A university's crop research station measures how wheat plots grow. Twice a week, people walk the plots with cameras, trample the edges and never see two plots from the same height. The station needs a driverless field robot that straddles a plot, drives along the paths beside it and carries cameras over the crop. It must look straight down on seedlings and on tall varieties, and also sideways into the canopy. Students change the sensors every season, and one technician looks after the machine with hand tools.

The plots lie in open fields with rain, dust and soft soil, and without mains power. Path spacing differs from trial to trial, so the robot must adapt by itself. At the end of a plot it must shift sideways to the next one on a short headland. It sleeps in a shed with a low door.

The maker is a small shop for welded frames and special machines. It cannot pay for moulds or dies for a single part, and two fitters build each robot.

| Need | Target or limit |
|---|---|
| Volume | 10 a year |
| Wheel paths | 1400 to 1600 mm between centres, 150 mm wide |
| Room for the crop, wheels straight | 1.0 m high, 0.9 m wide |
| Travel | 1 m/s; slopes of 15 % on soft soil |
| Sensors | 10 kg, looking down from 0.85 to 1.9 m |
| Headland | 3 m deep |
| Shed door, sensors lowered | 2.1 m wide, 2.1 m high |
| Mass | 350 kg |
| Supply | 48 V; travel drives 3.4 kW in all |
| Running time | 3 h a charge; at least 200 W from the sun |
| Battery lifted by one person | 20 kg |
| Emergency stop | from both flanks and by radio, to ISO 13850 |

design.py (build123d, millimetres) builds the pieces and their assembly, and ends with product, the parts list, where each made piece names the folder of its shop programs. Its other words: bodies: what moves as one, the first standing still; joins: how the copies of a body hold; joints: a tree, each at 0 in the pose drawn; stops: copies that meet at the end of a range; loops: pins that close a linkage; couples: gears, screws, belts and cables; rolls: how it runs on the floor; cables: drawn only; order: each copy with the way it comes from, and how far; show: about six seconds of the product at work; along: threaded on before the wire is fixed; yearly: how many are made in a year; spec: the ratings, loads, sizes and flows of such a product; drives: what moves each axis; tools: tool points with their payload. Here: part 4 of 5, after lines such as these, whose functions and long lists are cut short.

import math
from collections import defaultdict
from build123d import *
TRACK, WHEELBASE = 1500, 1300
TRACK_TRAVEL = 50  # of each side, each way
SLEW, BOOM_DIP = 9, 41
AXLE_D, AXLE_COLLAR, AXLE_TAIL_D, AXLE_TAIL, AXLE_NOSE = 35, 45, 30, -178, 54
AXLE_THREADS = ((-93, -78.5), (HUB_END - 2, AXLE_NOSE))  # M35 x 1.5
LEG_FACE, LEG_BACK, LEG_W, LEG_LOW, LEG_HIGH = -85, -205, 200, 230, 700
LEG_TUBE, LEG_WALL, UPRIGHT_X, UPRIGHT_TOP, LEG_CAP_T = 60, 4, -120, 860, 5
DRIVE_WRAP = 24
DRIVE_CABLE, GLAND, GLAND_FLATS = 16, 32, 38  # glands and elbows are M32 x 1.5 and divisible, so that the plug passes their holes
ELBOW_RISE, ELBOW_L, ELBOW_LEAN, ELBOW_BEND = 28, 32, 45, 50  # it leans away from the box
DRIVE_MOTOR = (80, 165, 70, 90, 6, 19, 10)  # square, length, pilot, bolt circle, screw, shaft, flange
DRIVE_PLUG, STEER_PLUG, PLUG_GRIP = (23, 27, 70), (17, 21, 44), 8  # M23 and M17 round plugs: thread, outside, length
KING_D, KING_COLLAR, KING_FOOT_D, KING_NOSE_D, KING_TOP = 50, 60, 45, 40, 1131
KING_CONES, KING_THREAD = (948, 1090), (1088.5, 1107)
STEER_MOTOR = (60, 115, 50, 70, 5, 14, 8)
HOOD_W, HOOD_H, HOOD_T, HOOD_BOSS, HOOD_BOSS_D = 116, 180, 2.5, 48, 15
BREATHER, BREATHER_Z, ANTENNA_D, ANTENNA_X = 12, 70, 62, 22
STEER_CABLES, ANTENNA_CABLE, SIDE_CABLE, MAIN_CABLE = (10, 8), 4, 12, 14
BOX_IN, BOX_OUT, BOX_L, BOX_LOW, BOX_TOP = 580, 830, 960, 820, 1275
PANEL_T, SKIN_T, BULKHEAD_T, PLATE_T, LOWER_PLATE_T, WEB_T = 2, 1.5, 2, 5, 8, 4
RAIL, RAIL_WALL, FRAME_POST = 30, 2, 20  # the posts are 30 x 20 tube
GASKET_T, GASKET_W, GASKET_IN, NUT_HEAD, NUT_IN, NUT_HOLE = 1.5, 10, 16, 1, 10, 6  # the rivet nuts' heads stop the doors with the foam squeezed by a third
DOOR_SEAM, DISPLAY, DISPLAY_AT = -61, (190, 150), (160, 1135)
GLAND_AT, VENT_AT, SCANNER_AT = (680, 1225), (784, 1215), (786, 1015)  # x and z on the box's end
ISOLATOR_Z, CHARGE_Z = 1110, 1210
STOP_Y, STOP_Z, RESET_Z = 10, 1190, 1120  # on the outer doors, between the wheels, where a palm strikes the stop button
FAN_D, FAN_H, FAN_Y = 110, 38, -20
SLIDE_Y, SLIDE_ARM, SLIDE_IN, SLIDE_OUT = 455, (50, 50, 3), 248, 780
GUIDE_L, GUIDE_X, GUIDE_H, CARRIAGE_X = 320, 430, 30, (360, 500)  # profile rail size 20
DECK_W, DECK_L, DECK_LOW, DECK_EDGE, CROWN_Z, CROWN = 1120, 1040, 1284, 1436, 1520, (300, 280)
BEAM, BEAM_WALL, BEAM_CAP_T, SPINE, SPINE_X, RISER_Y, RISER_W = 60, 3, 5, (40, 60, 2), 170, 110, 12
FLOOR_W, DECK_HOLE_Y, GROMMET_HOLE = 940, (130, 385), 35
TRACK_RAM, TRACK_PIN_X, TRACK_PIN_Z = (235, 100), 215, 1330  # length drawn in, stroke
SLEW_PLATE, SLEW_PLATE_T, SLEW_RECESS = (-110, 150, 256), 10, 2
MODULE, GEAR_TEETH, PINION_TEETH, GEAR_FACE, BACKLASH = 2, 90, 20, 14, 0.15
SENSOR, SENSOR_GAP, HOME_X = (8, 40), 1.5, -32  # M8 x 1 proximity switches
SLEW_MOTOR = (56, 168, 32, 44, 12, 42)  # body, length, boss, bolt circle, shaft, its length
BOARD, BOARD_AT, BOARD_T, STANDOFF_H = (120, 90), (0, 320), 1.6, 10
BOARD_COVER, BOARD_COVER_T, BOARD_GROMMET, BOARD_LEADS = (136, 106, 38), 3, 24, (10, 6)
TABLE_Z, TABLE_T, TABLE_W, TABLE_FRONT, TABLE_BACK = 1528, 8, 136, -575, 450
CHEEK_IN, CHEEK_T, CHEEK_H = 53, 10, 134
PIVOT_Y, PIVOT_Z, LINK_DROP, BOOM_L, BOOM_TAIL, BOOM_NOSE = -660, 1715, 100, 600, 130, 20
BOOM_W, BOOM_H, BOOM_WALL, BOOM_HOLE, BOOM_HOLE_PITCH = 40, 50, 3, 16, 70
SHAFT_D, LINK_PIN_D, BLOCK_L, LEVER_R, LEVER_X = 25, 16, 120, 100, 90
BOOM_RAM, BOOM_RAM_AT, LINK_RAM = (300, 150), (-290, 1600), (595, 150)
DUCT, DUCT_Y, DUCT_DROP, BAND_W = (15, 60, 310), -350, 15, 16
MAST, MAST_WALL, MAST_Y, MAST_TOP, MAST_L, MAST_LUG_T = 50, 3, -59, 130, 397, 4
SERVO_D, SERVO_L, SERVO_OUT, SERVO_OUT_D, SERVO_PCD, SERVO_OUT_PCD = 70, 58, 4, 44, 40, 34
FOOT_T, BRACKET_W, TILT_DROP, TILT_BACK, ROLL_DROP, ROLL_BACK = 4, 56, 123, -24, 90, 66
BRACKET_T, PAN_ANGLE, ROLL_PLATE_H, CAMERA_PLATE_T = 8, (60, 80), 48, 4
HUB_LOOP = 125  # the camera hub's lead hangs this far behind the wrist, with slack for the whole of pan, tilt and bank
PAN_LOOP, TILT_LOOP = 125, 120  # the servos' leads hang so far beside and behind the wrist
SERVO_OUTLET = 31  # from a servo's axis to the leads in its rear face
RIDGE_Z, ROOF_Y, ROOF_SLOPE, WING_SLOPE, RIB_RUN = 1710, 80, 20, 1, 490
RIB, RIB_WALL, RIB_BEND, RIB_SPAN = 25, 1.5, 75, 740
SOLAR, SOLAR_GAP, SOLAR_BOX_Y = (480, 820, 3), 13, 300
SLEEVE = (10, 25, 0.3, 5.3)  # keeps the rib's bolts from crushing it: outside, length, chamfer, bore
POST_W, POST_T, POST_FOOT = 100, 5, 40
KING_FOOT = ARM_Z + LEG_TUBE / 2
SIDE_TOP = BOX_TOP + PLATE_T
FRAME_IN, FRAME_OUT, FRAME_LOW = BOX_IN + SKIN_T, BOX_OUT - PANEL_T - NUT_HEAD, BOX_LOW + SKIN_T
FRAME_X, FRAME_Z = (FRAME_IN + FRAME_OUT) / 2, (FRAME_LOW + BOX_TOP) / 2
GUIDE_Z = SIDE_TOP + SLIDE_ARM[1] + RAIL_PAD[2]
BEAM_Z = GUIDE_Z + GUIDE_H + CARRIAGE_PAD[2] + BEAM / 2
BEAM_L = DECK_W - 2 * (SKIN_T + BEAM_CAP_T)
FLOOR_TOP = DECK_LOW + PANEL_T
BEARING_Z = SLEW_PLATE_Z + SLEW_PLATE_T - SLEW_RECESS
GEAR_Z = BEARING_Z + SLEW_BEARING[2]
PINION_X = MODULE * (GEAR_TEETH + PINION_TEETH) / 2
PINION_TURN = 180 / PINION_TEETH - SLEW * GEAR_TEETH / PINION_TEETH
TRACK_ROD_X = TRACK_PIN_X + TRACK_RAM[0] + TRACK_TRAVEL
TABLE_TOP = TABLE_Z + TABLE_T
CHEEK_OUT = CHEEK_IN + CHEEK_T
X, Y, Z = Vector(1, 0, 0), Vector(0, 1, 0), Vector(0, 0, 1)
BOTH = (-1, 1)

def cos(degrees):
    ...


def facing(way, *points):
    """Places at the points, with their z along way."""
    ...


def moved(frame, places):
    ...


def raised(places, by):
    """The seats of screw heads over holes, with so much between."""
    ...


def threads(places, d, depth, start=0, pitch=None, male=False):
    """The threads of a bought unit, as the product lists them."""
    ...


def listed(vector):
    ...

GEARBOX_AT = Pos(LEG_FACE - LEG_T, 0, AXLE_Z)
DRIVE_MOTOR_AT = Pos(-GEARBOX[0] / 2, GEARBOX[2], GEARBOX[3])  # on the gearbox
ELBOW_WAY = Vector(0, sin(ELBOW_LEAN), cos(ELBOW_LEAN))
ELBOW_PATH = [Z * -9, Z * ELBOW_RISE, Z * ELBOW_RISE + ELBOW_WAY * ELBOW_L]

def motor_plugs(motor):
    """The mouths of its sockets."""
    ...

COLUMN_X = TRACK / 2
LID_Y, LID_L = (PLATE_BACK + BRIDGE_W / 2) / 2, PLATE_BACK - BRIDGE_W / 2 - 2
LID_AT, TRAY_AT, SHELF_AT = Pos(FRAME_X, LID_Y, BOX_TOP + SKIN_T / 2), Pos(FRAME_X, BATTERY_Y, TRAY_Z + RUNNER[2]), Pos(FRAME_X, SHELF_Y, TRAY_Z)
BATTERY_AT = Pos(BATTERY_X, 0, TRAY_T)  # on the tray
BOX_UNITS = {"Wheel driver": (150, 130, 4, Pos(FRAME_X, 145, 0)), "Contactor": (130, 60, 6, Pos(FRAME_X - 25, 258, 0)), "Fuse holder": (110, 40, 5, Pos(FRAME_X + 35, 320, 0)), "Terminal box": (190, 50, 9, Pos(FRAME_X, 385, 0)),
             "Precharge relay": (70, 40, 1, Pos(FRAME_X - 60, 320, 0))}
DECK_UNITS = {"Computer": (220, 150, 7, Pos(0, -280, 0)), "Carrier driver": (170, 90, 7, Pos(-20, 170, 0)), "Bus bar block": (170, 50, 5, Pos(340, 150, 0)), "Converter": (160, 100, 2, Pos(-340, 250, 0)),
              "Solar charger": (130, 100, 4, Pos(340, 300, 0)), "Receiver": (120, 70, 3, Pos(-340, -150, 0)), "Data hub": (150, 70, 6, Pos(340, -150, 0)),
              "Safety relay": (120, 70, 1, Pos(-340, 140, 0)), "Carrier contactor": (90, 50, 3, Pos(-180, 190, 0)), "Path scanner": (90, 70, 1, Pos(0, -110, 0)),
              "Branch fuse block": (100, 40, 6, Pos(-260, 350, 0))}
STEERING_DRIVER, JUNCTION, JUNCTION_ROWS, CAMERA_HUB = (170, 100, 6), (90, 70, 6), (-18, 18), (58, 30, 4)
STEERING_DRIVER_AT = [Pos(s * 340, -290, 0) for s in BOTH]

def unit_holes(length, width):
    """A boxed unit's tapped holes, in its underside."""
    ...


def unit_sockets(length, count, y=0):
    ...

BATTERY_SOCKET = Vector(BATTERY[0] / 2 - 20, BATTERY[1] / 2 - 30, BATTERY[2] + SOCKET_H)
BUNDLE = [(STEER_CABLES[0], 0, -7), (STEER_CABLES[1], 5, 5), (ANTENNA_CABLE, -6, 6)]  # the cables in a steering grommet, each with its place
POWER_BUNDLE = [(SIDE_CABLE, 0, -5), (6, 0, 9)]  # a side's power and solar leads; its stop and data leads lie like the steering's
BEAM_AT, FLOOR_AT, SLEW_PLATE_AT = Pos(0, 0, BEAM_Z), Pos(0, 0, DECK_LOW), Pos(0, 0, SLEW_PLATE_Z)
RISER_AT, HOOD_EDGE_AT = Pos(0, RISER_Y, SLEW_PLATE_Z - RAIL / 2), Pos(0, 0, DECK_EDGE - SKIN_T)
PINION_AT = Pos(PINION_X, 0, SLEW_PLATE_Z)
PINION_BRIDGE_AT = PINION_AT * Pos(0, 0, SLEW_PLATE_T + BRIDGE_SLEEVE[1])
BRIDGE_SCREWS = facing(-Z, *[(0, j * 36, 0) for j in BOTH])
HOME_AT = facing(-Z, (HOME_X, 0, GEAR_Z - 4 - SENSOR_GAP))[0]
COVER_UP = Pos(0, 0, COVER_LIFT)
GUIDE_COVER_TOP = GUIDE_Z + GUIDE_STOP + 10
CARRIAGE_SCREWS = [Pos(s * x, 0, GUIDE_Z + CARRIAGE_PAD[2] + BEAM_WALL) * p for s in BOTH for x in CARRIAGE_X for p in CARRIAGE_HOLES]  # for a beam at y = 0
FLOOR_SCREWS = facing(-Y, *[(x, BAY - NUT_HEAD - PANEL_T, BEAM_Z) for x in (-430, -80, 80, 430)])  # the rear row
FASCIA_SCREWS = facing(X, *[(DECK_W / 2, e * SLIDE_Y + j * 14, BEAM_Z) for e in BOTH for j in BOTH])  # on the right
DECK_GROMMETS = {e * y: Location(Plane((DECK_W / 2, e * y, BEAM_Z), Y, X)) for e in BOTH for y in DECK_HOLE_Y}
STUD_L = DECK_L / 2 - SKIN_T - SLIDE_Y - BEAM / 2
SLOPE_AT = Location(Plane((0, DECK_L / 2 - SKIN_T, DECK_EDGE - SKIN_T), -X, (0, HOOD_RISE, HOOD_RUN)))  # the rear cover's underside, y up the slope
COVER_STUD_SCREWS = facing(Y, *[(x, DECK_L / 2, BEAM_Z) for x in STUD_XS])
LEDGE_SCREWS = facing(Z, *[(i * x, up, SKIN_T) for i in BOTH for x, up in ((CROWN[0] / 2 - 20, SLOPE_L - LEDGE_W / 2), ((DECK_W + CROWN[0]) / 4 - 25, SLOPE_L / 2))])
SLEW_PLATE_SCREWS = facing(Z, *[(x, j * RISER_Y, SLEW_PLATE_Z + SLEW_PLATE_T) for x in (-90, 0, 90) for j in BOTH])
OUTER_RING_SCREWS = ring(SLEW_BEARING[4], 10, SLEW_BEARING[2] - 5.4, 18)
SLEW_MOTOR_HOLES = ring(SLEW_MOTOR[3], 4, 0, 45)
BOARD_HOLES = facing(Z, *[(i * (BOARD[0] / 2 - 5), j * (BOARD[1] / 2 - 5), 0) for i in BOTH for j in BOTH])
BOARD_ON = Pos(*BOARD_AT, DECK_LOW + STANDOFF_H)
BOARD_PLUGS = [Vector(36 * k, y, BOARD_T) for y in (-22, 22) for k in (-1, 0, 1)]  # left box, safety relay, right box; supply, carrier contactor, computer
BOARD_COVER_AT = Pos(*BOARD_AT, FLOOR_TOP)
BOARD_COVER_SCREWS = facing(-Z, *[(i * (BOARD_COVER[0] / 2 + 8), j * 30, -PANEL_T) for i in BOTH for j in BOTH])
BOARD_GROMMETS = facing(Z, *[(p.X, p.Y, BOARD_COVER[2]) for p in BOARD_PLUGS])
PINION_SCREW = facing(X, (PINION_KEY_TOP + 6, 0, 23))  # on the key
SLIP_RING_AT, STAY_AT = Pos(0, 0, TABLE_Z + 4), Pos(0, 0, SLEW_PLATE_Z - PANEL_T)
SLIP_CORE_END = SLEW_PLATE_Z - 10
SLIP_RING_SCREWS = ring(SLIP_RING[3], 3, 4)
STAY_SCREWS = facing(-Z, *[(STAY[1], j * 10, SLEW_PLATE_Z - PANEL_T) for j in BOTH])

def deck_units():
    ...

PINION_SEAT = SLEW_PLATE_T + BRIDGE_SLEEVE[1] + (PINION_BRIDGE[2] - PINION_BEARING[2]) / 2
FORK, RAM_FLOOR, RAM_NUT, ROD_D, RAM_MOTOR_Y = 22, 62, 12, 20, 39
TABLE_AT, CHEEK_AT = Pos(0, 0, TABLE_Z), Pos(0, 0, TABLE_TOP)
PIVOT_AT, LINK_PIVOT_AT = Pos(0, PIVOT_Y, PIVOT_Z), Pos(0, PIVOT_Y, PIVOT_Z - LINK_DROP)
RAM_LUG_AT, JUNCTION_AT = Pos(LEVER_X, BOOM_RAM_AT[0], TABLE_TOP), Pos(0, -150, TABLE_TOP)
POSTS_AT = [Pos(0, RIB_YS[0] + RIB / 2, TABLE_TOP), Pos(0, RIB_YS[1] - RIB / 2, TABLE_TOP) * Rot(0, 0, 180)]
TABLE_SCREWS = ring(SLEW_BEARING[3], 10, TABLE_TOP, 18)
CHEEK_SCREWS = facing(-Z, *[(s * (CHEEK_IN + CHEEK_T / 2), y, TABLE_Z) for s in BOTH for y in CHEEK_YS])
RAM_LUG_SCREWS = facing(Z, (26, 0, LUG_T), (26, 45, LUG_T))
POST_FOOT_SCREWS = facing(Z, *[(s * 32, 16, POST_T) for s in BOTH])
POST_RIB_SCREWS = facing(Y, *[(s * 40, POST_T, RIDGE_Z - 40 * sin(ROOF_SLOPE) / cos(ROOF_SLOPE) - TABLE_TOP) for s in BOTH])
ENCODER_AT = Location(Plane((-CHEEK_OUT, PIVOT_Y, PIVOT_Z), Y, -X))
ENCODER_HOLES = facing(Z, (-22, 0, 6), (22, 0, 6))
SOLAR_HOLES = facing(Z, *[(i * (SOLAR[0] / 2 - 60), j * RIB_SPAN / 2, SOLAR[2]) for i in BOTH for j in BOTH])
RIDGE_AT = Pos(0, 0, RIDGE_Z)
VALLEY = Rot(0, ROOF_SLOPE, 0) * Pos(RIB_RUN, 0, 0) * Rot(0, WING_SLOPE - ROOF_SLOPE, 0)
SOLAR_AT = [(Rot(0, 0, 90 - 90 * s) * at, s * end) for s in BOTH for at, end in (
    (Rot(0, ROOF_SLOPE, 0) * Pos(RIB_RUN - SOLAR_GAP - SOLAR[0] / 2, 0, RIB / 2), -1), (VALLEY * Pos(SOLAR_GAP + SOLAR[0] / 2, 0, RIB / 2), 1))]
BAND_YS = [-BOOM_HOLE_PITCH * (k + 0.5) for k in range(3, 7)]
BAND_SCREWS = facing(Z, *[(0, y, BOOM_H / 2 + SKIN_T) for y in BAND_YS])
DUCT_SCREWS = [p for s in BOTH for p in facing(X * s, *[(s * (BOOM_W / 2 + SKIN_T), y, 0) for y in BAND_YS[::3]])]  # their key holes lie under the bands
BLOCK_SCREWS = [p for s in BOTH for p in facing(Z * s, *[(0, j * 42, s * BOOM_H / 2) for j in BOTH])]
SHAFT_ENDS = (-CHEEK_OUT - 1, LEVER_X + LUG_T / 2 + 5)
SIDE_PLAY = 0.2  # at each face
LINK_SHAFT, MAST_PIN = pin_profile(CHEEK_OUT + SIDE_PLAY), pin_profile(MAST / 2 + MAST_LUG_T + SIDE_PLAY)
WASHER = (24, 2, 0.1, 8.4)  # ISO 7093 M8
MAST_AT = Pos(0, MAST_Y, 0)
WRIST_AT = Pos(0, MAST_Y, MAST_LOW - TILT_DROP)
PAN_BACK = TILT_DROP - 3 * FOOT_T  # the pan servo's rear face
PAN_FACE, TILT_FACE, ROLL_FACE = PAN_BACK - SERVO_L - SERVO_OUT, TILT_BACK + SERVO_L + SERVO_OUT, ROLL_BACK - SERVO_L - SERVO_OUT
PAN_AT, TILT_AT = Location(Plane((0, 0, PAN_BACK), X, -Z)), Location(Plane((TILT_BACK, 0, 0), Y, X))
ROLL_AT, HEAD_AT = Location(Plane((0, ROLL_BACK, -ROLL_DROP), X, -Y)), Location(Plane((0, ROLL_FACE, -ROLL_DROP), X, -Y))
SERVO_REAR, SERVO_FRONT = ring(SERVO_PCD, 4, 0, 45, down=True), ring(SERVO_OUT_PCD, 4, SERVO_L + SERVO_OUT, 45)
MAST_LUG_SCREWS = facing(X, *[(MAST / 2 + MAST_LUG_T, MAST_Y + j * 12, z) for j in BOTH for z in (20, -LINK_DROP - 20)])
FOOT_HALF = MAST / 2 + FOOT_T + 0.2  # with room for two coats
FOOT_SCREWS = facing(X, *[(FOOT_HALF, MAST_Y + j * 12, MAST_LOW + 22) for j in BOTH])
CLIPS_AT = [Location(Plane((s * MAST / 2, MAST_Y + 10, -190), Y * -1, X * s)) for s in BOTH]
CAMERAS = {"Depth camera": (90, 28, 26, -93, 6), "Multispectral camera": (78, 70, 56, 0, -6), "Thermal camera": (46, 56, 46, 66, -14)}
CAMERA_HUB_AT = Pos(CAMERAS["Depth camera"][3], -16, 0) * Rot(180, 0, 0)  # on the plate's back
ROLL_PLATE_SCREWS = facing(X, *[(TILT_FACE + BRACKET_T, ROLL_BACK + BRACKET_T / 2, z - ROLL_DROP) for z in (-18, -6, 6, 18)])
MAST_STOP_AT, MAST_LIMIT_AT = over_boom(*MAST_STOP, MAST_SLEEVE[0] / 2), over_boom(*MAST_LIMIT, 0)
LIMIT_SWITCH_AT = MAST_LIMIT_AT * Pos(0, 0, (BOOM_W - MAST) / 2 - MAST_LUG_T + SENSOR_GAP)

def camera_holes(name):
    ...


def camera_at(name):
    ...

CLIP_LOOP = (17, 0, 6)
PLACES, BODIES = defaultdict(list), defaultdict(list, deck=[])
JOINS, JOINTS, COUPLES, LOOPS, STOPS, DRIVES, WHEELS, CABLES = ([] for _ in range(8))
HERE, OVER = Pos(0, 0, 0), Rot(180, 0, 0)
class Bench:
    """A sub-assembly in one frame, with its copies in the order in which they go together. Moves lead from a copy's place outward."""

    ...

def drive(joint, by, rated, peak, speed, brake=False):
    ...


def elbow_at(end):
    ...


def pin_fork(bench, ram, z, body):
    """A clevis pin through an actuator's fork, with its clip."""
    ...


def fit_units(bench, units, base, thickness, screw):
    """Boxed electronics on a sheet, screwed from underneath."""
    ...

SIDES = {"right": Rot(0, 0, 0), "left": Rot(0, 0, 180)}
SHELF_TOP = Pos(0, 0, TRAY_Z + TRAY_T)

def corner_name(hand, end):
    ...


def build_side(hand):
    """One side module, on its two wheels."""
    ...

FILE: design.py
def build_deck():
    """The deck's frame with its floor, electronics and slew drive."""
    deck = Bench("deck", HERE, "deck")
    beams = [deck.put("Cross beam", Pos(0, SLIDE_Y, BEAM_Z))]
    spines = [deck.put("Spine", turned * Pos(SPINE_X, 0, BEAM_Z), Y * -30, weld=beams) for turned in SIDES.values()]
    beams.append(deck.put("Cross beam", SIDES["left"] * Pos(0, SLIDE_Y, BEAM_Z), Y * -30, weld=spines))
    for s, turned, spine in zip((1, -1), SIDES.values(), spines):
        deck.put("Riser", turned * RISER_AT, Z * 30, weld=spines)
        deck.along("Cover stud", moved(turned, raised(COVER_STUD_SCREWS, -SKIN_T - STUD_L)), 20, weld=[beams[s < 0]])
        deck.put("Deck lug", turned * Pos(TRACK_PIN_X, 0, TRACK_PIN_Z), Z * -80, weld=[spine])
        for end, beam in zip((1, -1), beams):
            deck.put("Beam cap", turned * Pos(BEAM_L / 2, s * end * SLIDE_Y, BEAM_Z), X * s * 20, weld=[beam])
            for x in CARRIAGE_X:
                deck.put("Carriage pad", Pos(s * x, end * SLIDE_Y, GUIDE_Z + GUIDE_H), Z * -20, weld=[beam])
    for turned, beam in zip(SIDES.values(), beams):
        deck.along("Rivet nut", moved(turned, raised(FLOOR_SCREWS, -PANEL_T - NUT_HEAD)), 20, crimp=[beam])

    floor = Bench("deck floor", HERE, "deck")
    sheet = floor.put("Deck floor", FLOOR_AT)
    for place in moved(Pos(*BOARD_AT, DECK_LOW), BOARD_HOLES):
        floor.put("Standoff", place, Z * -20, press=[sheet])
    fit_units(floor, deck_units(), Pos(0, 0, FLOOR_TOP), PANEL_T, "Button screw M4x8")
    floor.put("Stop board", BOARD_ON, Z * 20)
    floor.along("Button screw M3x6", moved(BOARD_ON, raised(BOARD_HOLES, BOARD_T)))
    floor.put("Board gasket", BOARD_COVER_AT, Z * 20, glue=[sheet])
    cover = floor.put("Board cover", BOARD_COVER_AT, Z * 40)
    floor.along("Tapping screw 4.2x13", moved(BOARD_COVER_AT, BOARD_COVER_SCREWS))
    for piece, places in (("Large board grommet", BOARD_GROMMETS[:3]), ("Small board grommet", BOARD_GROMMETS[3:])):
        floor.along(piece, moved(BOARD_COVER_AT, places), 20, snap=[cover])
    deck.take(floor, Z * -150)
    deck.along("Button screw M4x16", [turned * p for turned in SIDES.values() for p in FLOOR_SCREWS])

    slew, turret, pinion_at = Bench("slew drive", HERE, "deck"), Rot(0, 0, SLEW), PINION_AT * Rot(0, 0, PINION_TURN)
    slew.put("Slew plate", SLEW_PLATE_AT)
    slew.unit([("Slew outer ring", Pos(0, 0, BEARING_Z)), ("Slew inner ring", turret * Pos(0, 0, BEARING_Z), "turret")], Z * 30)
    slew.along("Cap screw M5x25", moved(Pos(0, 0, BEARING_Z), OUTER_RING_SCREWS))
    motor = slew.unit([("Slew motor", PINION_AT), ("Slew motor shaft", pinion_at, "slew pinion")], Z * -60)
    slew.along("Cap screw M5x16", moved(PINION_AT, raised(SLEW_MOTOR_HOLES, SLEW_PLATE_T)))
    pinion = slew.put("Slew pinion", pinion_at, Z * 50, body="slew pinion")
    slew.along("Set screw M5x6", moved(pinion_at, PINION_SCREW), 14, "slew pinion")
    wheel = Bench("slew gear", turret * Pos(0, 0, GEAR_Z), "turret")
    gear = wheel.put("Slew gear")
    wheel.put("Home magnet", Pos(HOME_X, 0, -4), Z * -10, glue=[gear])
    slew.take(wheel, Z * 50)
    bearing_at = pinion_at * Pos(0, 0, PINION_SEAT)
    inner, outer = slew.unit([("Pinion bearing inner", bearing_at, "slew pinion"), ("Pinion bearing outer", bearing_at)], Z * 20)
    JOINS.append([inner, pinion, "press"])
    slew.along("Bridge sleeve", [PINION_AT * p * Pos(0, 0, -SLEW_PLATE_T) * OVER for p in BRIDGE_SCREWS], 20)
    slew.put("Pinion bridge", PINION_BRIDGE_AT, Z * 20, glue=[outer])
    slew.along("Cap screw M6x55", moved(PINION_AT, BRIDGE_SCREWS))
    slew.unit([("Slip ring", turret * SLIP_RING_AT, "turret"), ("Slip ring core", SLIP_RING_AT)], Z * 100)
    slew.along("Button screw M3x10", moved(turret * SLIP_RING_AT, SLIP_RING_SCREWS), body="turret")
    stay = Bench("slip ring stay", HERE, "deck")
    stay.put("Slip ring stay", STAY_AT)
    stay.put("Home switch", HOME_AT, Z * -40)
    stay.along("Switch nut", [STAY_AT * Pos(HOME_X, 0, PANEL_T), STAY_AT * Pos(HOME_X, 0) * OVER], 30)
    slew.take(stay, Z * -40)
    slew.along("Button screw M4x8", STAY_SCREWS)
    deck.take(slew, Z * 200)
    deck.along("Cap screw M6x20", SLEW_PLATE_SCREWS)

    deck.joint("slew", "hinge", "deck", "turret", (0, 0, GEAR_Z), Z, (-180 - SLEW, 180 - SLEW), after={"boom": BOOM_UP})  # within 38 degrees of straight ahead the boom may stay down
    deck.joint("slew pinion", "hinge", "deck", "slew pinion", PINION_AT.position, Z)
    COUPLES.append({"follows": "slew pinion", "drive": "slew", "ratio": -GEAR_TEETH / PINION_TEETH, "between": [pinion, gear]})
    drive("slew", motor, 63, 125, 27, brake=True)
    return deck


def build_hood():
    hood = Bench("deck hood", HERE, "deck")
    crown = hood.put("Hood crown", Pos(0, 0, CROWN_Z - SKIN_T))
    flanks = [hood.put("Hood side", turned * HOOD_EDGE_AT, X * s * 30, weld=[crown]) for s, turned in zip((1, -1), SIDES.values())]
    hood.put("Crown collar", Pos(0, 0, CROWN_Z), Z * 20, weld=[crown])
    ledges = []
    for s, turned, flank in zip((1, -1), SIDES.values(), flanks):
        ledges.append(hood.put("Hood ledge", turned * SLOPE_AT, Z * -30, weld=[crown, *flanks]))
        for end in BOTH:
            hood.put("Guide cover", turned * Pos(DECK_W / 2, end * SLIDE_Y, GUIDE_COVER_TOP), X * s * 20, weld=[flank])
    for (hand, turned), flank, strip in zip(SIDES.items(), flanks, ledges):
        hood.put("Hood gasket", turned * SLOPE_AT, Z * 20, glue=[strip])
        for y, place in DECK_GROMMETS.items():
            hood.along("Grommet" if y == DECK_HOLE_Y[0] else "Triple grommet" if hand == "left" and abs(y) == DECK_HOLE_Y[1] else "Twin grommet", [turned * place], 20, snap=[flank])
    return hood


TURRET = Rot(0, 0, SLEW)
BOOM_AT = PIVOT_AT * Rot(BOOM_DIP, 0, 0)
TIP_AT = BOOM_AT * Pos(0, -BOOM_L, 0) * Rot(-BOOM_DIP, 0, 0)
RAM_PIN, LEVER_PIN = Vector(LEVER_X, *BOOM_RAM_AT), (BOOM_AT * Pos(LEVER_X, 0, -LEVER_R)).position
RAM_AT = Location(Plane(RAM_PIN, X.cross(LEVER_PIN - RAM_PIN), LEVER_PIN - RAM_PIN))
RAM_OUT, LINK_OUT = (LEVER_PIN - RAM_PIN).length - BOOM_RAM[0], BOOM_L - LINK_RAM[0]
LINK_AT = LINK_PIVOT_AT * Rot(90 + BOOM_DIP, 0, 0) * Rot(0, 0, -90)
BOOM_UP = BOOM_RAM[1] - RAM_OUT - 10  # the boom actuator's travel for slewing and for swinging the mast out


def across(x, y=0, z=0):
    """Two places that face outward, x each side of the middle."""
    return [p for s in BOTH for p in facing(X * s, (s * x, y, z))]


def build_head():
    """Three servos and the cameras, about the tilt axis."""
    frame = TURRET * TIP_AT * WRIST_AT
    servo = lambda at, on, moves: [("Head servo", at, on), ("Head servo output", at, moves)]
    cameras = Bench("cameras", frame, "bank")
    roll = cameras.unit(servo(ROLL_AT, "tilt", "bank"))
    plate = cameras.put("Camera plate", HEAD_AT, Y * -20)
    cameras.along("Countersunk screw M4x12", moved(ROLL_AT, raised(SERVO_FRONT, CAMERA_PLATE_T)))
    cameras.put("Camera hub", HEAD_AT * CAMERA_HUB_AT, Y * 20)
    cameras.along("Button screw M4x10", moved(HEAD_AT * CAMERA_HUB_AT, raised(unit_holes(*CAMERA_HUB[:2]), CAMERA_PLATE_T)))
    for name in CAMERAS:
        cameras.put(name, HEAD_AT * camera_at(name), Y * -20)
    cameras.along("Button screw M4x10", [HEAD_AT * camera_at(name) * p for name in CAMERAS for p in raised(camera_holes(name), CAMERA_PLATE_T)])
    cameras.put("Roll plate", HERE, Y * 20, body="tilt")
    cameras.along("Button screw M4x16", moved(ROLL_AT, raised(SERVO_REAR, BRACKET_T)), body="tilt")
    cameras.put("Tilt bracket", HERE, X * 20, body="tilt")
    cameras.along("Cap screw M4x20", ROLL_PLATE_SCREWS, body="tilt")

    head = Bench("head", frame, "mast")
    pan = head.unit(servo(PAN_AT, "mast", "pan"))
    head.put("Mast foot", HERE, Z * 20)
    head.along("Button screw M4x12", moved(PAN_AT, raised(SERVO_REAR, FOOT_T)))
    head.put("Pan bracket", HERE, Z * -20, body="pan")
    head.along("Button screw M4x16", moved(PAN_AT, raised(SERVO_FRONT, BRACKET_T)), body="pan")
    tilt = head.unit(servo(TILT_AT, "pan", "tilt"), X * 70)
    head.along("Button screw M4x16", moved(TILT_AT, raised(SERVO_REAR, BRACKET_T)), body="pan")
    head.take(cameras, X * 40)
    head.along("Button screw M4x16", moved(TILT_AT, raised(SERVO_FRONT, BRACKET_T)), body="tilt")

    # "bank" is the cameras' roll axis
    for name, on, by, at, axis, swing in (("pan", "mast", pan, (0, 0, PAN_FACE), Z, 130), ("tilt", "pan", tilt, (TILT_FACE, 0, 0), X, 90), ("bank", "tilt", roll, HEAD_AT.position, Y, 30)):
        head.joint(name, "hinge", on, name, at, axis, (-swing, swing))
        drive(name, by, 24, 54, 60, brake=True)
    return head, plate


def build_turret():
    turret = Bench("turret", TURRET, "turret")
    turret.put("Turntable", TABLE_AT)
    for s, piece in zip(BOTH, ("Left cheek", "Right cheek")):
        cheek_copy = turret.put(piece, CHEEK_AT * Pos(s * (CHEEK_IN + CHEEK_T / 2), 0), Z * 20)
        turret.along("Boom bush", facing(X * -s, (s * CHEEK_IN, PIVOT_Y, PIVOT_Z)), 20, press=[cheek_copy])
    turret.along("Countersunk screw M5x20", CHEEK_SCREWS)
    turret.put("Junction box", JUNCTION_AT, Z * 150)
    turret.along("Countersunk screw M4x16", moved(JUNCTION_AT, raised(unit_holes(*JUNCTION[:2]), TABLE_T)))
    turret.put("Actuator lug", RAM_LUG_AT, Z * 20)
    turret.along("Cap screw M6x14", moved(RAM_LUG_AT, RAM_LUG_SCREWS))
    for at in POSTS_AT:
        turret.put("Roof post", at, Z * 150)
        turret.along("Cap screw M5x12", moved(at, POST_FOOT_SCREWS))
    return turret


def build_arm(robot):
    """Link, boom, actuator and mast on the turret."""
    arm = Bench("arm", TURRET, "turret")
    arm.steps = robot.steps
    pin_at = Rot(0, 90, 0)

    def pin(piece, at, half, body):
        arm.put(piece, at * pin_at, X * (2 * half + 10), body=body)
        arm.along("Pin washer", moved(at, across(half)), 10, body)
        arm.along("Button screw M8x12", moved(at, across(half + WASHER[1])), body=body)

    link_parts = arm.unit([("Link actuator", LINK_AT, "link"), ("Link rod", LINK_AT * Pos(0, 0, LINK_OUT), "link rod")], Y * -80)
    arm.step([arm.copy("Link spacer", LINK_PIVOT_AT * p) for p in across(ROD_D / 2 + SIDE_PLAY)], Y * 60)
    pin("Link shaft", LINK_PIVOT_AT, LINK_SHAFT[-1][1], "turret")

    boom = Bench("boom", TURRET * BOOM_AT, "boom")
    tube = boom.put("Boom")
    boom_block = boom.put("Boom block", HERE, Y * 200)
    boom.along("Button screw M6x12", BLOCK_SCREWS)
    for s in BOTH:
        boom.put("Cable duct", Pos(s * (BOOM_W + DUCT[0]) / 2, DUCT_Y, -DUCT_DROP) * Rot(0, 0, 90 - 90 * s), X * s * 20)
    boom.along("Tapping screw 4.2x9.5", DUCT_SCREWS, 30)
    for y in BAND_YS:
        boom.put("Boom band", Pos(0, y, 0), Z * 90)
    boom.along("Tapping screw 4.2x9.5", BAND_SCREWS, 20)
    boom.along("Tip bush", across(BOOM_W / 2, -BOOM_L), 20, press=[tube])
    arm.take(boom, Z * 200)
    arm.step([arm.copy("Boom spacer", BOOM_AT * p, "boom") for p in across(BOOM_W / 2 + SIDE_PLAY)], Z * 80)

    shaft = Bench("boom shaft", TURRET * BOOM_AT, "boom")
    shaft_copy = shaft.put("Boom shaft", pin_at)
    shaft.put("Boom lever", Pos(LEVER_X, 0, 0), X * 30, weld=[shaft_copy])
    shaft.along("Encoder magnet", facing(-X, (SHAFT_ENDS[0], 0, 0)), 10, glue=[shaft_copy])
    arm.take(shaft, X * 150)
    arm.along("Boom dowel", [BOOM_AT * Pos(0, 0, -BOOM_H / 2)], 60, "boom", press=[boom_block])
    arm.put("Boom encoder", ENCODER_AT, X * -20)
    arm.along("Cap screw M4x16", moved(ENCODER_AT, ENCODER_HOLES))
    ram = arm.unit([("Boom actuator", RAM_AT, "boom actuator"), ("Boom rod", RAM_AT * Pos(0, 0, RAM_OUT), "boom rod")], RAM_AT.x_axis.direction * -20, Vector(0, 100, 100))
    pin_fork(arm, RAM_AT * Rot(0, 0, 180), 0, "turret")
    pin_fork(arm, RAM_AT * Rot(0, 0, 180), BOOM_RAM[0] + RAM_OUT, "boom")

    mast = Bench("mast", TURRET * TIP_AT, "mast")
    mast_tube = mast.put("Mast", MAST_AT)
    mast.put("Mast plug", Pos(0, MAST_Y, MAST_TOP), Z * 30, press=[mast_tube])
    for s in BOTH:
        mast.put("Mast lug", Pos(s * (MAST + MAST_LUG_T) / 2, 0), X * s * 20)
    mast.put("Mast stop", MAST_STOP_AT * Pos(0, 0, -MAST - MAST_LUG_T), Z * 30)
    mast.bolts("Cap screw M5x70", MAST_LUG_SCREWS + [MAST_STOP_AT], MAST + 2 * MAST_LUG_T)
    mast.put("Limit switch", LIMIT_SWITCH_AT, X * 20)
    mast.put("Switch nut", MAST_LIMIT_AT, X * 40)
    mast.along("Cable clip", CLIPS_AT, 20)
    mast.along("Tapping screw 4.2x9.5", raised(CLIPS_AT, 1.5))
    head, plate = build_head()
    mast.take(head, Z * -60)
    mast.bolts("Cap screw M5x70", FOOT_SCREWS, 2 * FOOT_HALF)
    arm.take(mast, Y * -120)
    for piece, at, half, way in (("Tip spacer", TIP_AT, BOOM_W / 2 + 1, Y * 60), ("Eye spacer", TIP_AT * Pos(0, 0, -LINK_DROP), ROD_D / 2, Z * -60)):
        arm.step([arm.copy(piece, at * p, "mast") for p in across(half + SIDE_PLAY)], way)
        pin("Mast pin", at, MAST_PIN[-1][1], "mast")

    for post in POSTS_AT:
        arm.put("Roof rib", post * Pos(0, -RIB / 2, RIDGE_Z - TABLE_TOP), Z * 100)
        arm.along("Rib sleeve", [post * p * Pos(0, 0, -POST_T - RIB_WALL) * OVER for p in POST_RIB_SCREWS], 30)
        arm.bolts("Cap screw M5x40", moved(post, POST_RIB_SCREWS), POST_T + RIB_WALL + SLEEVE[1])
    for at, end in SOLAR_AT:
        panel = RIDGE_AT * Pos(0, ROOF_Y, 0) * at * Rot(0, 0, 90 - 90 * end)
        laminate = arm.put("Solar panel", panel, Z * 40)
        arm.put("Solar junction box", panel * Pos(0, SOLAR_BOX_Y, SOLAR[2]), Z * 20, glue=[laminate])
        arm.along("Tapping screw 4.2x9.5", moved(panel, SOLAR_HOLES))

    arm.joint("boom hinge", "hinge", "turret", "boom", PIVOT_AT.position, X)
    arm.joint("boom actuator pin", "hinge", "turret", "boom actuator", RAM_PIN, X)
    arm.joint("boom", "slide", "boom actuator", "boom rod", RAM_PIN, RAM_AT.z_axis.direction, (-RAM_OUT, BOOM_RAM[1] - RAM_OUT))
    arm.joint("mast hinge", "hinge", "boom", "mast", TIP_AT.position, X)
    arm.joint("link pin", "hinge", "turret", "link", LINK_PIVOT_AT.position, X)
    arm.joint("mast", "slide", "link", "link rod", LINK_PIVOT_AT.position, LINK_AT.z_axis.direction, (-LINK_OUT, LINK_RAM[1] - LINK_OUT), after={"boom": BOOM_UP})  # with the boom lower, the limit switch ends this stroke sooner, and the mast's stop stands behind it
    LOOPS.append({"between": ["boom rod", "boom"], "at": arm.at(LEVER_PIN), "axis": arm.way(X)})
    LOOPS.append({"between": ["link rod", "mast"], "at": arm.at(TIP_AT.position - Z * LINK_DROP), "axis": arm.way(X)})
    for joint, parts, rated in (("boom", ram, 2500), ("mast", link_parts, 3500)):
        STOPS.extend({"joint": joint, "at": at, "between": parts} for at in next(j["range"] for j in JOINTS if j["name"] == joint))
        drive(joint, parts, rated, 1.5 * rated, 25000 / rated, brake=True)
    return {"on": plate, "at": head.at(HEAD_AT.position + Vector(0, -32, -46)), "payload_kg": 10}


TRACK_RAM_AT = Pos(TRACK_PIN_X, 0, TRACK_PIN_Z) * Rot(0, 90, 0)


def build_robot():
    robot = Bench("robot", HERE, "deck")
    robot.take(build_deck())
    for hand, turned in SIDES.items():
        half, body = Bench(hand, turned, "deck"), hand + " side"
        half.steps = robot.steps
        half.take(build_side(hand), Z * -12, X * 400)
        half.along("Cap screw M5x12", [Pos(0, end * SLIDE_Y, 0) * p for end in BOTH for p in CARRIAGE_SCREWS if p.position.X > 0], 75)
        track, case, rod_body = (f"{hand} track{what}" for what in ("", " actuator", " rod"))
        ram = half.unit([("Track actuator", TRACK_RAM_AT, case), ("Track rod", TRACK_RAM_AT * Pos(0, 0, TRACK_TRAVEL), rod_body)], Z * 150)
        pin_fork(half, TRACK_RAM_AT, 0, "deck")
        pin_fork(half, TRACK_RAM_AT, TRACK_RAM[0] + TRACK_TRAVEL, body)
        half.joint(hand + " track guide", "slide", "deck", body, (GUIDE_X, 0, GUIDE_Z), X, (-TRACK_TRAVEL, TRACK_TRAVEL))
        half.joint(hand + " track pin", "hinge", "deck", case, TRACK_RAM_AT.position, Y)
        half.joint(track, "slide", case, rod_body, TRACK_RAM_AT.position, X, (-TRACK_TRAVEL, TRACK_TRAVEL))
        LOOPS.append({"between": [rod_body, body], "at": half.at((TRACK_ROD_X, 0, TRACK_PIN_Z)), "axis": half.way(Y)})
        STOPS.extend({"joint": joint, "at": s * TRACK_TRAVEL, "between": ram} for joint in (track, hand + " track guide") for s in BOTH)
        drive(track, ram, 2500, 3750, 10, brake=True)
    robot.take(build_hood(), Z * 260)
    robot.along("Button screw M5x8", [turned * p for turned in SIDES.values() for p in FASCIA_SCREWS])
    robot.take(build_turret(), Z * 30)
    robot.along("Cap screw M5x60", moved(TURRET, TABLE_SCREWS), body="turret")
    for s, turned in zip((1, -1), SIDES.values()):
        robot.put("Hood front", turned * COVER_UP * HOOD_EDGE_AT, Y * s * 420)
        robot.along("Button screw M5x8", moved(turned, COVER_STUD_SCREWS))
        robot.along("Tapping screw 4.2x9.5", moved(turned * COVER_UP * SLOPE_AT, LEDGE_SCREWS))
    return robot.steps, build_arm(robot)


ORDER, TOOL = build_robot()

# ---------------------------------------------------------------- harness; but for the isolator's three cores, every lead is a sheathed cable with both its poles
def run(body, frame, *corners, r=0):
    """A stretch of cable that is tied to one body: straight between its corners, which are rounded to r."""
    points = [(frame * Pos(corner)).position for corner in corners]
    ways = [(b - a).normalized() for a, b in zip(points, points[1:])]
    through = [(points[0], ways[0])]
    for corner, before, after in zip(points[1:], ways, ways[1:]):
        back = max(r * math.tan(math.radians(before.get_angle(after)) / 2), r / 4)
        through += [(corner - before * back, before), (corner + after * back, after)]
    return [[body, listed(point), listed(way)] for point, way in through + [(points[-1], ways[-1])]]


def cable(d, *runs):
    """Between two runs it hangs free."""
    CABLES.append({"d": d, "finish": "black rubber", "through": sum(runs, [])})


def lead(d, body, frame, *corners):
    cable(d, run(body, frame, *corners, r=3.3 * d))


def over(socket, level):
    return Vector(socket.X, socket.Y, level)


def patch(d, body, frame, a, b, level, *via):
    """From one socket up to a level, across, and down into another."""
    lead(d, body, frame, a, over(a, level), *[(*p, level) for p in via], over(b, level), b)


def sockets(base, length, width, count, at=HERE, row=0):
    return [(base * at * Pos(p)).position for p in unit_sockets(length, count, row)]


PATCH_Z = BEAM_Z - SPINE[1] / 2 - 8  # the deck's leads cross under the spines
OVER_BATTERY = 1198  # and the boxes' leads over the battery's handle
FLOOR_ON = Pos(0, 0, FLOOR_TOP)
COMPUTER, CARRIER_DRIVER, BUS, CONVERTER, CHARGER, RECEIVER, DATA_HUB, SAFETY_RELAY, CARRIER_CONTACTOR, PATH_SCANNER, BRANCHES = (sockets(FLOOR_ON, *unit) for unit in DECK_UNITS.values())
STEERERS = {hand: sockets(FLOOR_ON, *STEERING_DRIVER, at)[::s] for hand, s, at in zip(("left", "right"), BOTH, STEERING_DRIVER_AT)}  # from the middle outward
STOP_BOARD = [(BOARD_ON * Pos(p)).position for p in BOARD_PLUGS]


def wire_box(hand):
    frame, body = SIDES[hand], hand + " side"
    driver, contactor, fuse, terminal, precharge = (sockets(SHELF_TOP, *unit) for unit in BOX_UNITS.values())
    battery = (TRAY_AT * BATTERY_AT * Pos(BATTERY_SOCKET)).position
    x, back, inner = SCANNER_AT[0], BOX_L / 2 - 45, FRAME_IN + RAIL + 10
    patch(MAIN_CABLE, body, frame, battery, fuse[1], OVER_BATTERY)
    lead(8, body, frame, fuse[2], over(fuse[2], ISOLATOR_Z + 5), (x, back - 50, ISOLATOR_Z + 5), (x, back, ISOLATOR_Z + 5))  # plus, to the isolator
    lead(8, body, frame, contactor[3], over(contactor[3], ISOLATOR_Z - 5), (x, back - 50, ISOLATOR_Z - 5), (x, back, ISOLATOR_Z - 5))  # and from it
    patch(8, body, frame, fuse[0], contactor[2], 940)  # minus
    patch(MAIN_CABLE, body, frame, contactor[4], driver[2], 955)
    patch(8, body, frame, contactor[5], precharge[0], 955)
    lead(8, body, frame, fuse[3], over(fuse[3], CHARGE_Z), (x, back - 50, CHARGE_Z), (x, back, CHARGE_Z))
    patch(5, body, frame, terminal[1], contactor[1], 940)
    patch(6, body, frame, terminal[2], driver[3], 970)
    patch(4, body, frame, terminal[3], Vector(FRAME_X, FAN_Y, BOX_LOW - 2), 985, (FRAME_X + 4, 200))
    lead(5, body, frame, terminal[4], over(terminal[4], 1060), (inner, 200, OVER_BATTERY), (inner, 45 - BOX_L / 2, OVER_BATTERY), (inner, 40 - BOX_L / 2, SCANNER_AT[1]), (x - 5, 7 - BOX_L / 2, SCANNER_AT[1]))
    for socket, z, long in [(terminal[6], STOP_Z, 45)] + [(terminal[7], RESET_Z, 25)] * (hand == "right"):
        lead(6, body, frame, socket, over(socket, z), (socket.X, STOP_Y, z), (BOX_OUT - long, STOP_Y, z))
    if hand == "right":
        lead(5, body, frame, terminal[5], over(terminal[5], 1060), (x - 60, DISPLAY_AT[0], 1060), (x - 60, *DISPLAY_AT), (BOX_OUT - 32, *DISPLAY_AT))

    plug = (GEARBOX_AT * DRIVE_MOTOR_AT * motor_plugs(DRIVE_MOTOR)[0] * Pos(0, 0, DRIVE_PLUG[2] - PLUG_GRIP)).position
    for end, socket in zip(BOTH, driver):
        y, gland_x, level = end * WHEELBASE / 2, *GLAND_AT
        leg, axis = corner_name(hand, end) + " leg", frame * Pos(COLUMN_X, y)
        loop = [(gland_x, end * (BOX_L / 2 + 105), level), (448, y + end * 20, 1135), (550, y + end * 80, 1030)]
        bend, mouth = ((elbow_at(end) * Pos(p)).position for p in (ELBOW_PATH[1], ELBOW_PATH[2] + ELBOW_WAY))
        down = run(leg, axis, mouth, bend, (UPRIGHT_X, 0, UPRIGHT_TOP - 40), r=ELBOW_BEND) + run(leg, axis, (UPRIGHT_X, 0, UPRIGHT_TOP - 70), (UPRIGHT_X, 0, LEG_HIGH + 45), plug + Z * 14, plug, r=ELBOW_BEND)
        cable(DRIVE_CABLE, run(body, frame, socket, over(socket, level), (gland_x, end * 330, level), *loop, r=3 * DRIVE_WRAP), down)
        cable(DRIVE_WRAP, run(body, frame, (gland_x, end * (BOX_L / 2 + 31), level), *loop, r=3 * DRIVE_WRAP), down[:1])


def into_deck(hand, y, dy, dz, *corners, r):
    """From outside a grommet in the deck's side."""
    mouth = [(SIDES[hand] * DECK_GROMMETS[y] * Pos(dy, dz, out)).position for out in (25, -55)]
    return run("deck", HERE, *mouth, *corners, r=r)


def wire_side(hand):
    frame, body, s = SIDES[hand], hand + " side", 1 if hand == "right" else -1
    _, contactor, fuse, terminal, _ = (sockets(SHELF_TOP, *unit) for unit in BOX_UNITS.values())
    bus, charger, board, hub = (BUS[4], CHARGER[3], STOP_BOARD[2], DATA_HUB[5]) if s > 0 else (BUS[3], CHARGER[2], STOP_BOARD[0], DATA_HUB[4])
    low = lambda socket, *via: [*[(*p, PATCH_Z) for p in via], over(socket, PATCH_Z + 8 * (socket is bus)), socket]
    high = lambda socket, dz: [over(socket, BEAM_Z + dz), socket]
    if s > 0:
        ways = high(bus, POWER_BUNDLE[0][2]), high(charger, POWER_BUNDLE[1][2]), low(board, (300, -70), (260, 240)), high(hub, BUNDLE[1][2])
    else:
        ways = low(bus, (-300, -80), (250, -90)), low(charger, (-300, -100), (260, -80), (260, 230)), low(board, (-300, 150)), low(hub, (-320, 90), (-220, -170), (250, -190))
    for (d, dx, dy), end, socket, way in zip(POWER_BUNDLE + BUNDLE[:2], (1, 1, -1, -1), (contactor[0], fuse[4], terminal[0], terminal[8]), ways):  # power, solar, stop and data
        x, y = FRAME_X + dx, end * LID_Y + dy
        inside = [over(socket, 1020), (x, y, 1170)] if end > 0 else [over(socket, 1110), (x, 0, OVER_BATTERY), (x, y, OVER_BATTERY)]
        cable(d, run(body, frame, socket, *inside, (x, y, BEAM_Z + 90), (x - 25, y * 0.8, BEAM_Z + 75), r=3.3 * d), into_deck(hand, end * DECK_HOLE_Y[0], dx, dy, *way, r=3.3 * d))

    plugs = [(p * Pos(0, 0, STEER_PLUG[2] - PLUG_GRIP)).position for p in motor_plugs(STEER_MOTOR)]
    for end in BOTH:
        at, y, front = frame * Pos(COLUMN_X, end * WHEELBASE / 2, SIDE_TOP), end * DECK_HOLE_Y[1], end * s < 0
        way_to = lambda socket, dz: ([] if front else [(s * 480, -190, BEAM_Z + dz)]) + [over(socket, BEAM_Z + dz), socket]
        for (d, dy, dz), plug, socket, rise in zip(BUNDLE, plugs, STEERERS[hand][4:] if front else STEERERS[hand][2:4], (-10, 45)):  # power and encoder
            cable(d, run(body, at, plug, plug - X * 60, plug + Vector(-70, -end * 70, rise), r=3.3 * d), into_deck(hand, y, dy, dz, *way_to(socket, dz), r=3.3 * d))
        if hand == "left":
            foot = Vector(ANTENNA_X, -end * ANTENNA_D / 2, HOOD_H + 8)
            cable(ANTENNA_CABLE, run(body, at, foot, foot - Y * end * 60), into_deck(hand, y, *BUNDLE[2][1:], over(RECEIVER[front], BEAM_Z + 14), RECEIVER[front], r=14))

    socket, motor_end = CARRIER_DRIVER[5 if s > 0 else 2], (0, RAM_MOTOR_Y, 143)
    cable(6, run("deck", HERE, socket, over(socket, PATCH_Z), *[(-260, 90, PATCH_Z)] * (s < 0), (s * 260, s * 100, PATCH_Z), (s * 410, s * 100, PATCH_Z), r=20),
          run(hand + " track actuator", frame * TRACK_RAM_AT, (-8, RAM_MOTOR_Y, motor_end[2] + 60), (-8, *motor_end[1:])))

def wire_deck():
    large, small = BOARD_LEADS
    for d, a, b, *via in ((8, BUS[0], CONVERTER[0]), (8, CONVERTER[1], BRANCHES[0]), (10, BUS[1], STEERERS["left"][0], (290, -170)), (10, BUS[2], STEERERS["right"][0]),
                          (6, BRANCHES[1], COMPUTER[0], (-250, 130), (-125, 50)), (8, BRANCHES[2], CARRIER_CONTACTOR[0]), (8, CARRIER_CONTACTOR[1], CARRIER_DRIVER[0]), (6, BRANCHES[3], DATA_HUB[0], (-120, 240), (-100, -60), (200, -70)), (4, BRANCHES[5], CHARGER[1], (0, 395)),
                          (large, SAFETY_RELAY[0], STOP_BOARD[1]), (small, BRANCHES[4], STOP_BOARD[3]), (small, CARRIER_CONTACTOR[2], STOP_BOARD[4]), (small, COMPUTER[5], STOP_BOARD[5]),
                          (5, COMPUTER[1], RECEIVER[2]), (5, COMPUTER[2], STEERERS["left"][1], (-150, -340)), (5, COMPUTER[3], CARRIER_DRIVER[1]), (5, COMPUTER[6], STEERERS["right"][1], (180, -340)),
                          (8, COMPUTER[4], DATA_HUB[1]), (6, DATA_HUB[3], PATH_SCANNER[0]), (4, CARRIER_DRIVER[3], (HOME_AT * Pos(0, 0, SENSOR[1])).position)):
        patch(d, "deck", HERE, a, b, PATCH_Z, *via)
    lead(6, "deck", HERE, CARRIER_DRIVER[6], over(CARRIER_DRIVER[6], PATCH_Z), (PINION_X, 90, PATCH_Z), (PINION_X, SLEW_MOTOR[0] / 2 - 2, PATCH_Z))


def wire_turret():
    front, rear = (sockets(JUNCTION_AT, *JUNCTION, row=row) for row in JUNCTION_ROWS)
    level = TABLE_TOP + 92
    for d, source, socket, spot in ((8, DATA_HUB[2], rear[1], Vector(-8, -4)), (10, CARRIER_DRIVER[4], rear[2], Vector(0, 5)), (6, CHARGER[0], rear[3], Vector(8, -4))):  # to each side of the slip ring
        patch(d, "deck", HERE, source, over(spot, SLIP_CORE_END), PATCH_Z)
        patch(d, "turret", TURRET, over(spot, TABLE_TOP), socket, level)

    outlet = lambda k, dx, dz: (RIDGE_AT * Pos(0, ROOF_Y, 0) * SOLAR_AT[k][0] * Pos(dx, SOLAR_AT[k][1] * SOLAR_BOX_Y, dz)).position
    for s, inner, socket in ((-1, 0, rear[0]), (1, 2, rear[5])):
        valley = (s * VALLEY.position.X, ROOF_Y, RIDGE_Z + VALLEY.position.Z - 16)
        lead(5, "turret", TURRET, outlet(inner + 1, 0, SOLAR[2]), outlet(inner + 1, 0, -22), valley, outlet(inner, 20, -22), outlet(inner, 20, SOLAR[2]))
        lead(5, "turret", TURRET, outlet(inner, -20, SOLAR[2]), outlet(inner, -20, -30), over(socket, level), socket)

    outside = -CHEEK_OUT - 16  # the link's and the head's leads lie slack between the cheeks, and are drawn straight as the boom rises
    lead(5, "turret", TURRET, front[0], over(front[0], level), (outside, -220, level), (outside, PIVOT_Y, level + 20), (outside, PIVOT_Y, PIVOT_Z - 17))
    cable(6, run("turret", TURRET, front[5], over(front[5], level), (LEVER_X + 50, -160, level), (LEVER_X + 60, -200, level), r=20),
          run("boom actuator", TURRET * RAM_AT, (0, RAM_MOTOR_Y, 0), (0, RAM_MOTOR_Y, 30)))
    cable(6, run("turret", TURRET, front[2], over(front[2], level - 15), (0, -330, level - 15), (0, -420, level + 35), (0, -470, TABLE_TOP + 14), (0, TABLE_FRONT + 20, TABLE_TOP + 25), r=20),
          run("link", TURRET * LINK_PIVOT_AT * Rot(BOOM_DIP, 0, 0), (0, -50, -62), (0, -90, -55), (0, -90, -18), r=20))

    mast, wrist = TURRET * TIP_AT, TURRET * TIP_AT * WRIST_AT
    duct_z, servo_r, pan_z = -DUCT_DROP - 13, SERVO_D / 2, PAN_BACK - SERVO_L / 2
    hub = sockets(CAMERA_HUB_AT, *CAMERA_HUB)
    ends = {1: [run("mast", wrist, (servo_r + 12, -25, pan_z + 62), (servo_r + 17, -servo_r - 17, pan_z + 40), (servo_r + 17, -servo_r - 17, pan_z), (servo_r * cos(45), -servo_r * cos(45), pan_z), r=25)],
            -1: [run("mast", wrist, (-servo_r - 10, 15, pan_z + 45), (-servo_r - 32, HUB_LOOP, pan_z - 10), (-servo_r - 34, HUB_LOOP, pan_z - 50), r=27),
                 run("bank", wrist * HEAD_AT, (hub[3].X, 40, -HUB_LOOP), over(hub[3], -HUB_LOOP), hub[3], r=27)]}

    def through_duct(s, socket, z):
        x = s * (BOOM_W + DUCT[0]) / 2
        return (run("turret", TURRET, socket, over(socket, level + 10), (x, -350, level + 10), (s * 34, -400, TABLE_TOP + 14), (s * 34, -510, TABLE_TOP + 14), (s * 34, PIVOT_Y + 60, PIVOT_Z - 55), (s * 34, PIVOT_Y + 10, PIVOT_Z - 45), r=27)
                + run("boom", TURRET * BOOM_AT, (x, DUCT_Y + DUCT[2] / 2 + 15, z), (x, DUCT_Y - DUCT[2] / 2 - 10, z)))

    for s, socket, clip in zip(BOTH, (front[1], front[3]), CLIPS_AT):
        loop = (clip * Pos(CLIP_LOOP)).position
        cable(8, through_duct(s, socket, duct_z), run("mast", mast, (s * 48, 10, -70), loop + Vector(s * 14, 12, 70), loop + Z * 25, loop - Z * 20, r=27), *ends[s])
    tail = (LIMIT_SWITCH_AT * Pos(0, 0, SENSOR[1])).position
    cable(4, through_duct(1, front[4], -DUCT_DROP), run("mast", mast, tail + Vector(18, 0, -30), tail + X * 18, tail, r=13))

    # The tilt servo's leads leave its rear face on each side of the pan bracket, inside the circle that the cameras sweep.
    high, bend = PAN_BACK - SERVO_L / 4, 40
    cable(5, run("mast", wrist, (-servo_r, 0, high), (-PAN_LOOP, 0, high), (-PAN_LOOP, -SERVO_OUTLET / 2, high / 2), r=bend),
          run("pan", wrist, (bend - PAN_LOOP, -SERVO_OUTLET, 0), (TILT_BACK, -SERVO_OUTLET, 0)))
    cable(5, run("pan", wrist, (TILT_BACK, SERVO_OUTLET, 0), (-TILT_LOOP / 2, SERVO_OUTLET, 0), (-TILT_LOOP / 2, ROLL_BACK, -9), r=22),
          run("tilt", wrist, (-servo_r - 5, TILT_LOOP, 35 - ROLL_DROP), (-SERVO_OUTLET, TILT_LOOP, -ROLL_DROP), (-SERVO_OUTLET, ROLL_BACK, -ROLL_DROP), r=22))
    for socket, (name, (_, _, depth, *_)), inset in zip(hub, CAMERAS.items(), (0, 10, 0)):  # over the plate's wing, to each camera's front
        end, back, ahead = (camera_at(name) * Pos(0, 4, depth - inset)).position, socket.Z - 16, 74 if socket is not hub[0] else 48
        lead(4, "bank", wrist * HEAD_AT, socket, over(socket, back), (socket.X, 26, back), (socket.X, 26, ahead), over(end, ahead), end)


for hand in SIDES:
    wire_box(hand)
    wire_side(hand)
wire_deck()
wire_turret()

# ---------------------------------------------------------------- pieces
S235, S355, AL_SHEET, AL_BAR, AL_TUBE = "mild steel S235", "structural steel S355", "aluminium 5052-H32", "aluminium 6061-T6", "aluminium 6063-T6"
WHITE, BLACK, SILVER = "white paint", "black paint", "aluminium"
MADE = [
    (S355, BLACK, ["Leg floor", "Leg top", "Leg upright", "Leg cap", "Leg arm", "Arm doubler", "Arm cap", "Leg hub", "Steering lug"]),
    (S355, WHITE, ["Upper column plate", "Lower column plate", "Column web", "Door post", "Corner post", "Slide arm", "Side lug", "Cross beam", "Deck lug", "Roof rib"]),
    (S235, WHITE, ["Scanner bulkhead", "Switch bulkhead", "Lower inner rail", "Lower outer rail", "Upper inner rail", "Upper outer rail", "Bridge", "Spine", "Riser", "Beam cap", "Cover stud", "Roof post",
                   "Rail pad", "Carriage pad", "Runner"]),
    (S235, "zinc steel", ["Guide stop", "Pinion bridge"]),
    (S355, "zinc steel", ["Boom shaft", "Boom lever"]),
    (S235, BLACK, ["Leg channel", "Actuator lug"]),
    ("alloy steel 42CrMo4", "zinc steel", ["Axle", "Kingpin", "Link shaft", "Mast pin"]),
    ("steel C45", BLACK, ["Wheel hub"]),
    ("steel C45", "zinc steel", ["Slew pinion"]),
    (AL_BAR, WHITE, ["Kingpin housing", "Reducer housing"]),
    (AL_BAR, BLACK, ["Axle housing", "Turntable", "Pan bracket", "Tilt bracket", "Roll plate"]),
    (AL_BAR, SILVER, ["Slew plate", "Left cheek", "Right cheek", "Boom block", "Column collar", "Axle spacer", "Kingpin spacer"]),
    ("aluminium 7075-T6", SILVER, ["Slew gear"]),
    (AL_TUBE, SILVER, ["Boom"]),
    (AL_TUBE, WHITE, ["Crown collar"]),
    (AL_TUBE, BLACK, ["Mast", "Cable duct"]),
    (AL_SHEET, WHITE, ["Box shell", "Box lid", "Battery door", "Plain door", "Display door", "Deck floor", "Hood crown", "Hood front", "Hood side", "Hood ledge", "Guide cover"]),
    (AL_SHEET, BLACK, ["Drive cover", "Mast lug", "Mast foot"]),
    (AL_SHEET, SILVER, ["Battery tray", "Battery strap", "Shelf", "Slip ring stay", "Boom band", "Camera plate"]),
    ("acetal (POM)", "black plastic", ["Boom spacer", "Link spacer", "Tip spacer", "Eye spacer"]),
    ("PA12", WHITE, ["Motor hood", "Hood cap"]),
    ("PA12", "white plastic", ["Board cover"]),
    ("foam", "black rubber", ["Door gasket", "Battery door gasket", "Battery pad", "Hood gasket", "Board gasket"]),
    ("FR4", "green plastic", ["Stop board"]),
    (S355, BLACK, ["Leg rib"]),
]
SCREW_STANDARDS = {"Cap": "ISO4762", "Button": "ISO7380", "Countersunk": "ISO10642", "Set": "ISO4026"}
PLASTIC, DARK = "black plastic", "dark grey paint"
AXIS_UP = facing(Z, (0, 0, 0))


def bought(name, *parts):
    """A bought unit; each part gives its piece, finish, material, grams and threads."""
    return {piece: {"bought": name, "finish": finish, "material": material, "grams": grams, **({"threads": sum(holes, [])} if holes else {})} for piece, finish, material, grams, *holes in parts}


def boxed(piece, name, grams):
    length, width, *_ = {**BOX_UNITS, **DECK_UNITS, "Steering driver": STEERING_DRIVER, "Junction box": JUNCTION, "Camera hub": CAMERA_HUB}[piece]
    return bought(name + ", IP65", (piece, PLASTIC, "aluminium", grams, threads(unit_holes(length, width), 4, 9)))


def nut_thread(d, pitch, h):
    return threads(facing(Z, (0, 0, h)), d, h, pitch=pitch)


def socket_threads(motor, plug):
    return threads(motor_plugs(motor), plug[0], PLUG_GRIP + 3, pitch=1, male=True)


BARREL = threads(AXIS_UP, 22, 13, pitch=1, male=True)
SENSOR_THREAD = threads(raised(AXIS_UP, SENSOR[1]), *SENSOR, pitch=1, male=True)
PIECES = {piece: {"folder": piece.lower().replace(" ", "_"), "material": material, "finish": finish} for material, finish, names in MADE for piece in names}
PIECES |= {piece: {"bought": f"{SCREW_STANDARDS[piece.split()[0]]} {piece.split()[-1]}"} for piece in PLACES if " screw M" in piece}
PIECES |= {piece: {"bought": name} for piece, name in (("Lock nut", "ISO7040 M5"), ("Small lock nut", "ISO10511 M3"), ("Tapping screw 4.2x13", "TAPPING 4.2x13"), ("Tapping screw 4.2x9.5", "TAPPING 4.2x9.5"), ("Hood screw", "TAPPING 4.2x19"),
                                                        ("Boom dowel", "ISO2338 10x50"), ("Pin clip", "DIN6799 8"), ("Encoder magnet", "MAGNET 6x3"), ("Standoff", "STANDOFF M3x10"), ("Strap stud", "STUD M5x12"),
                                                        ("Handle stud", "STUD M5x20"), ("Clinch nut", "CLINCH M6"),
                                                        ("Home magnet", "MAGNET 6x3"), ("Switch nut", "ISO4035 M8x1"), ("Column O-ring", "ORING 86x2"), ("Pinion bearing inner", "BEARING 6804"), ("Pinion bearing outer", "BEARING 6804"))}
PIECES["Axle"]["threads"] = [t for low, high in AXLE_THREADS for t in threads(facing(Z, (0, 0, high)), AXLE_D, high - low, pitch=1.5, male=True)]
PIECES["Kingpin"]["threads"] = threads(facing(Z, (0, 0, KING_THREAD[1] - KING_FOOT)), KING_D, KING_THREAD[1] - KING_THREAD[0], pitch=1.5, male=True)
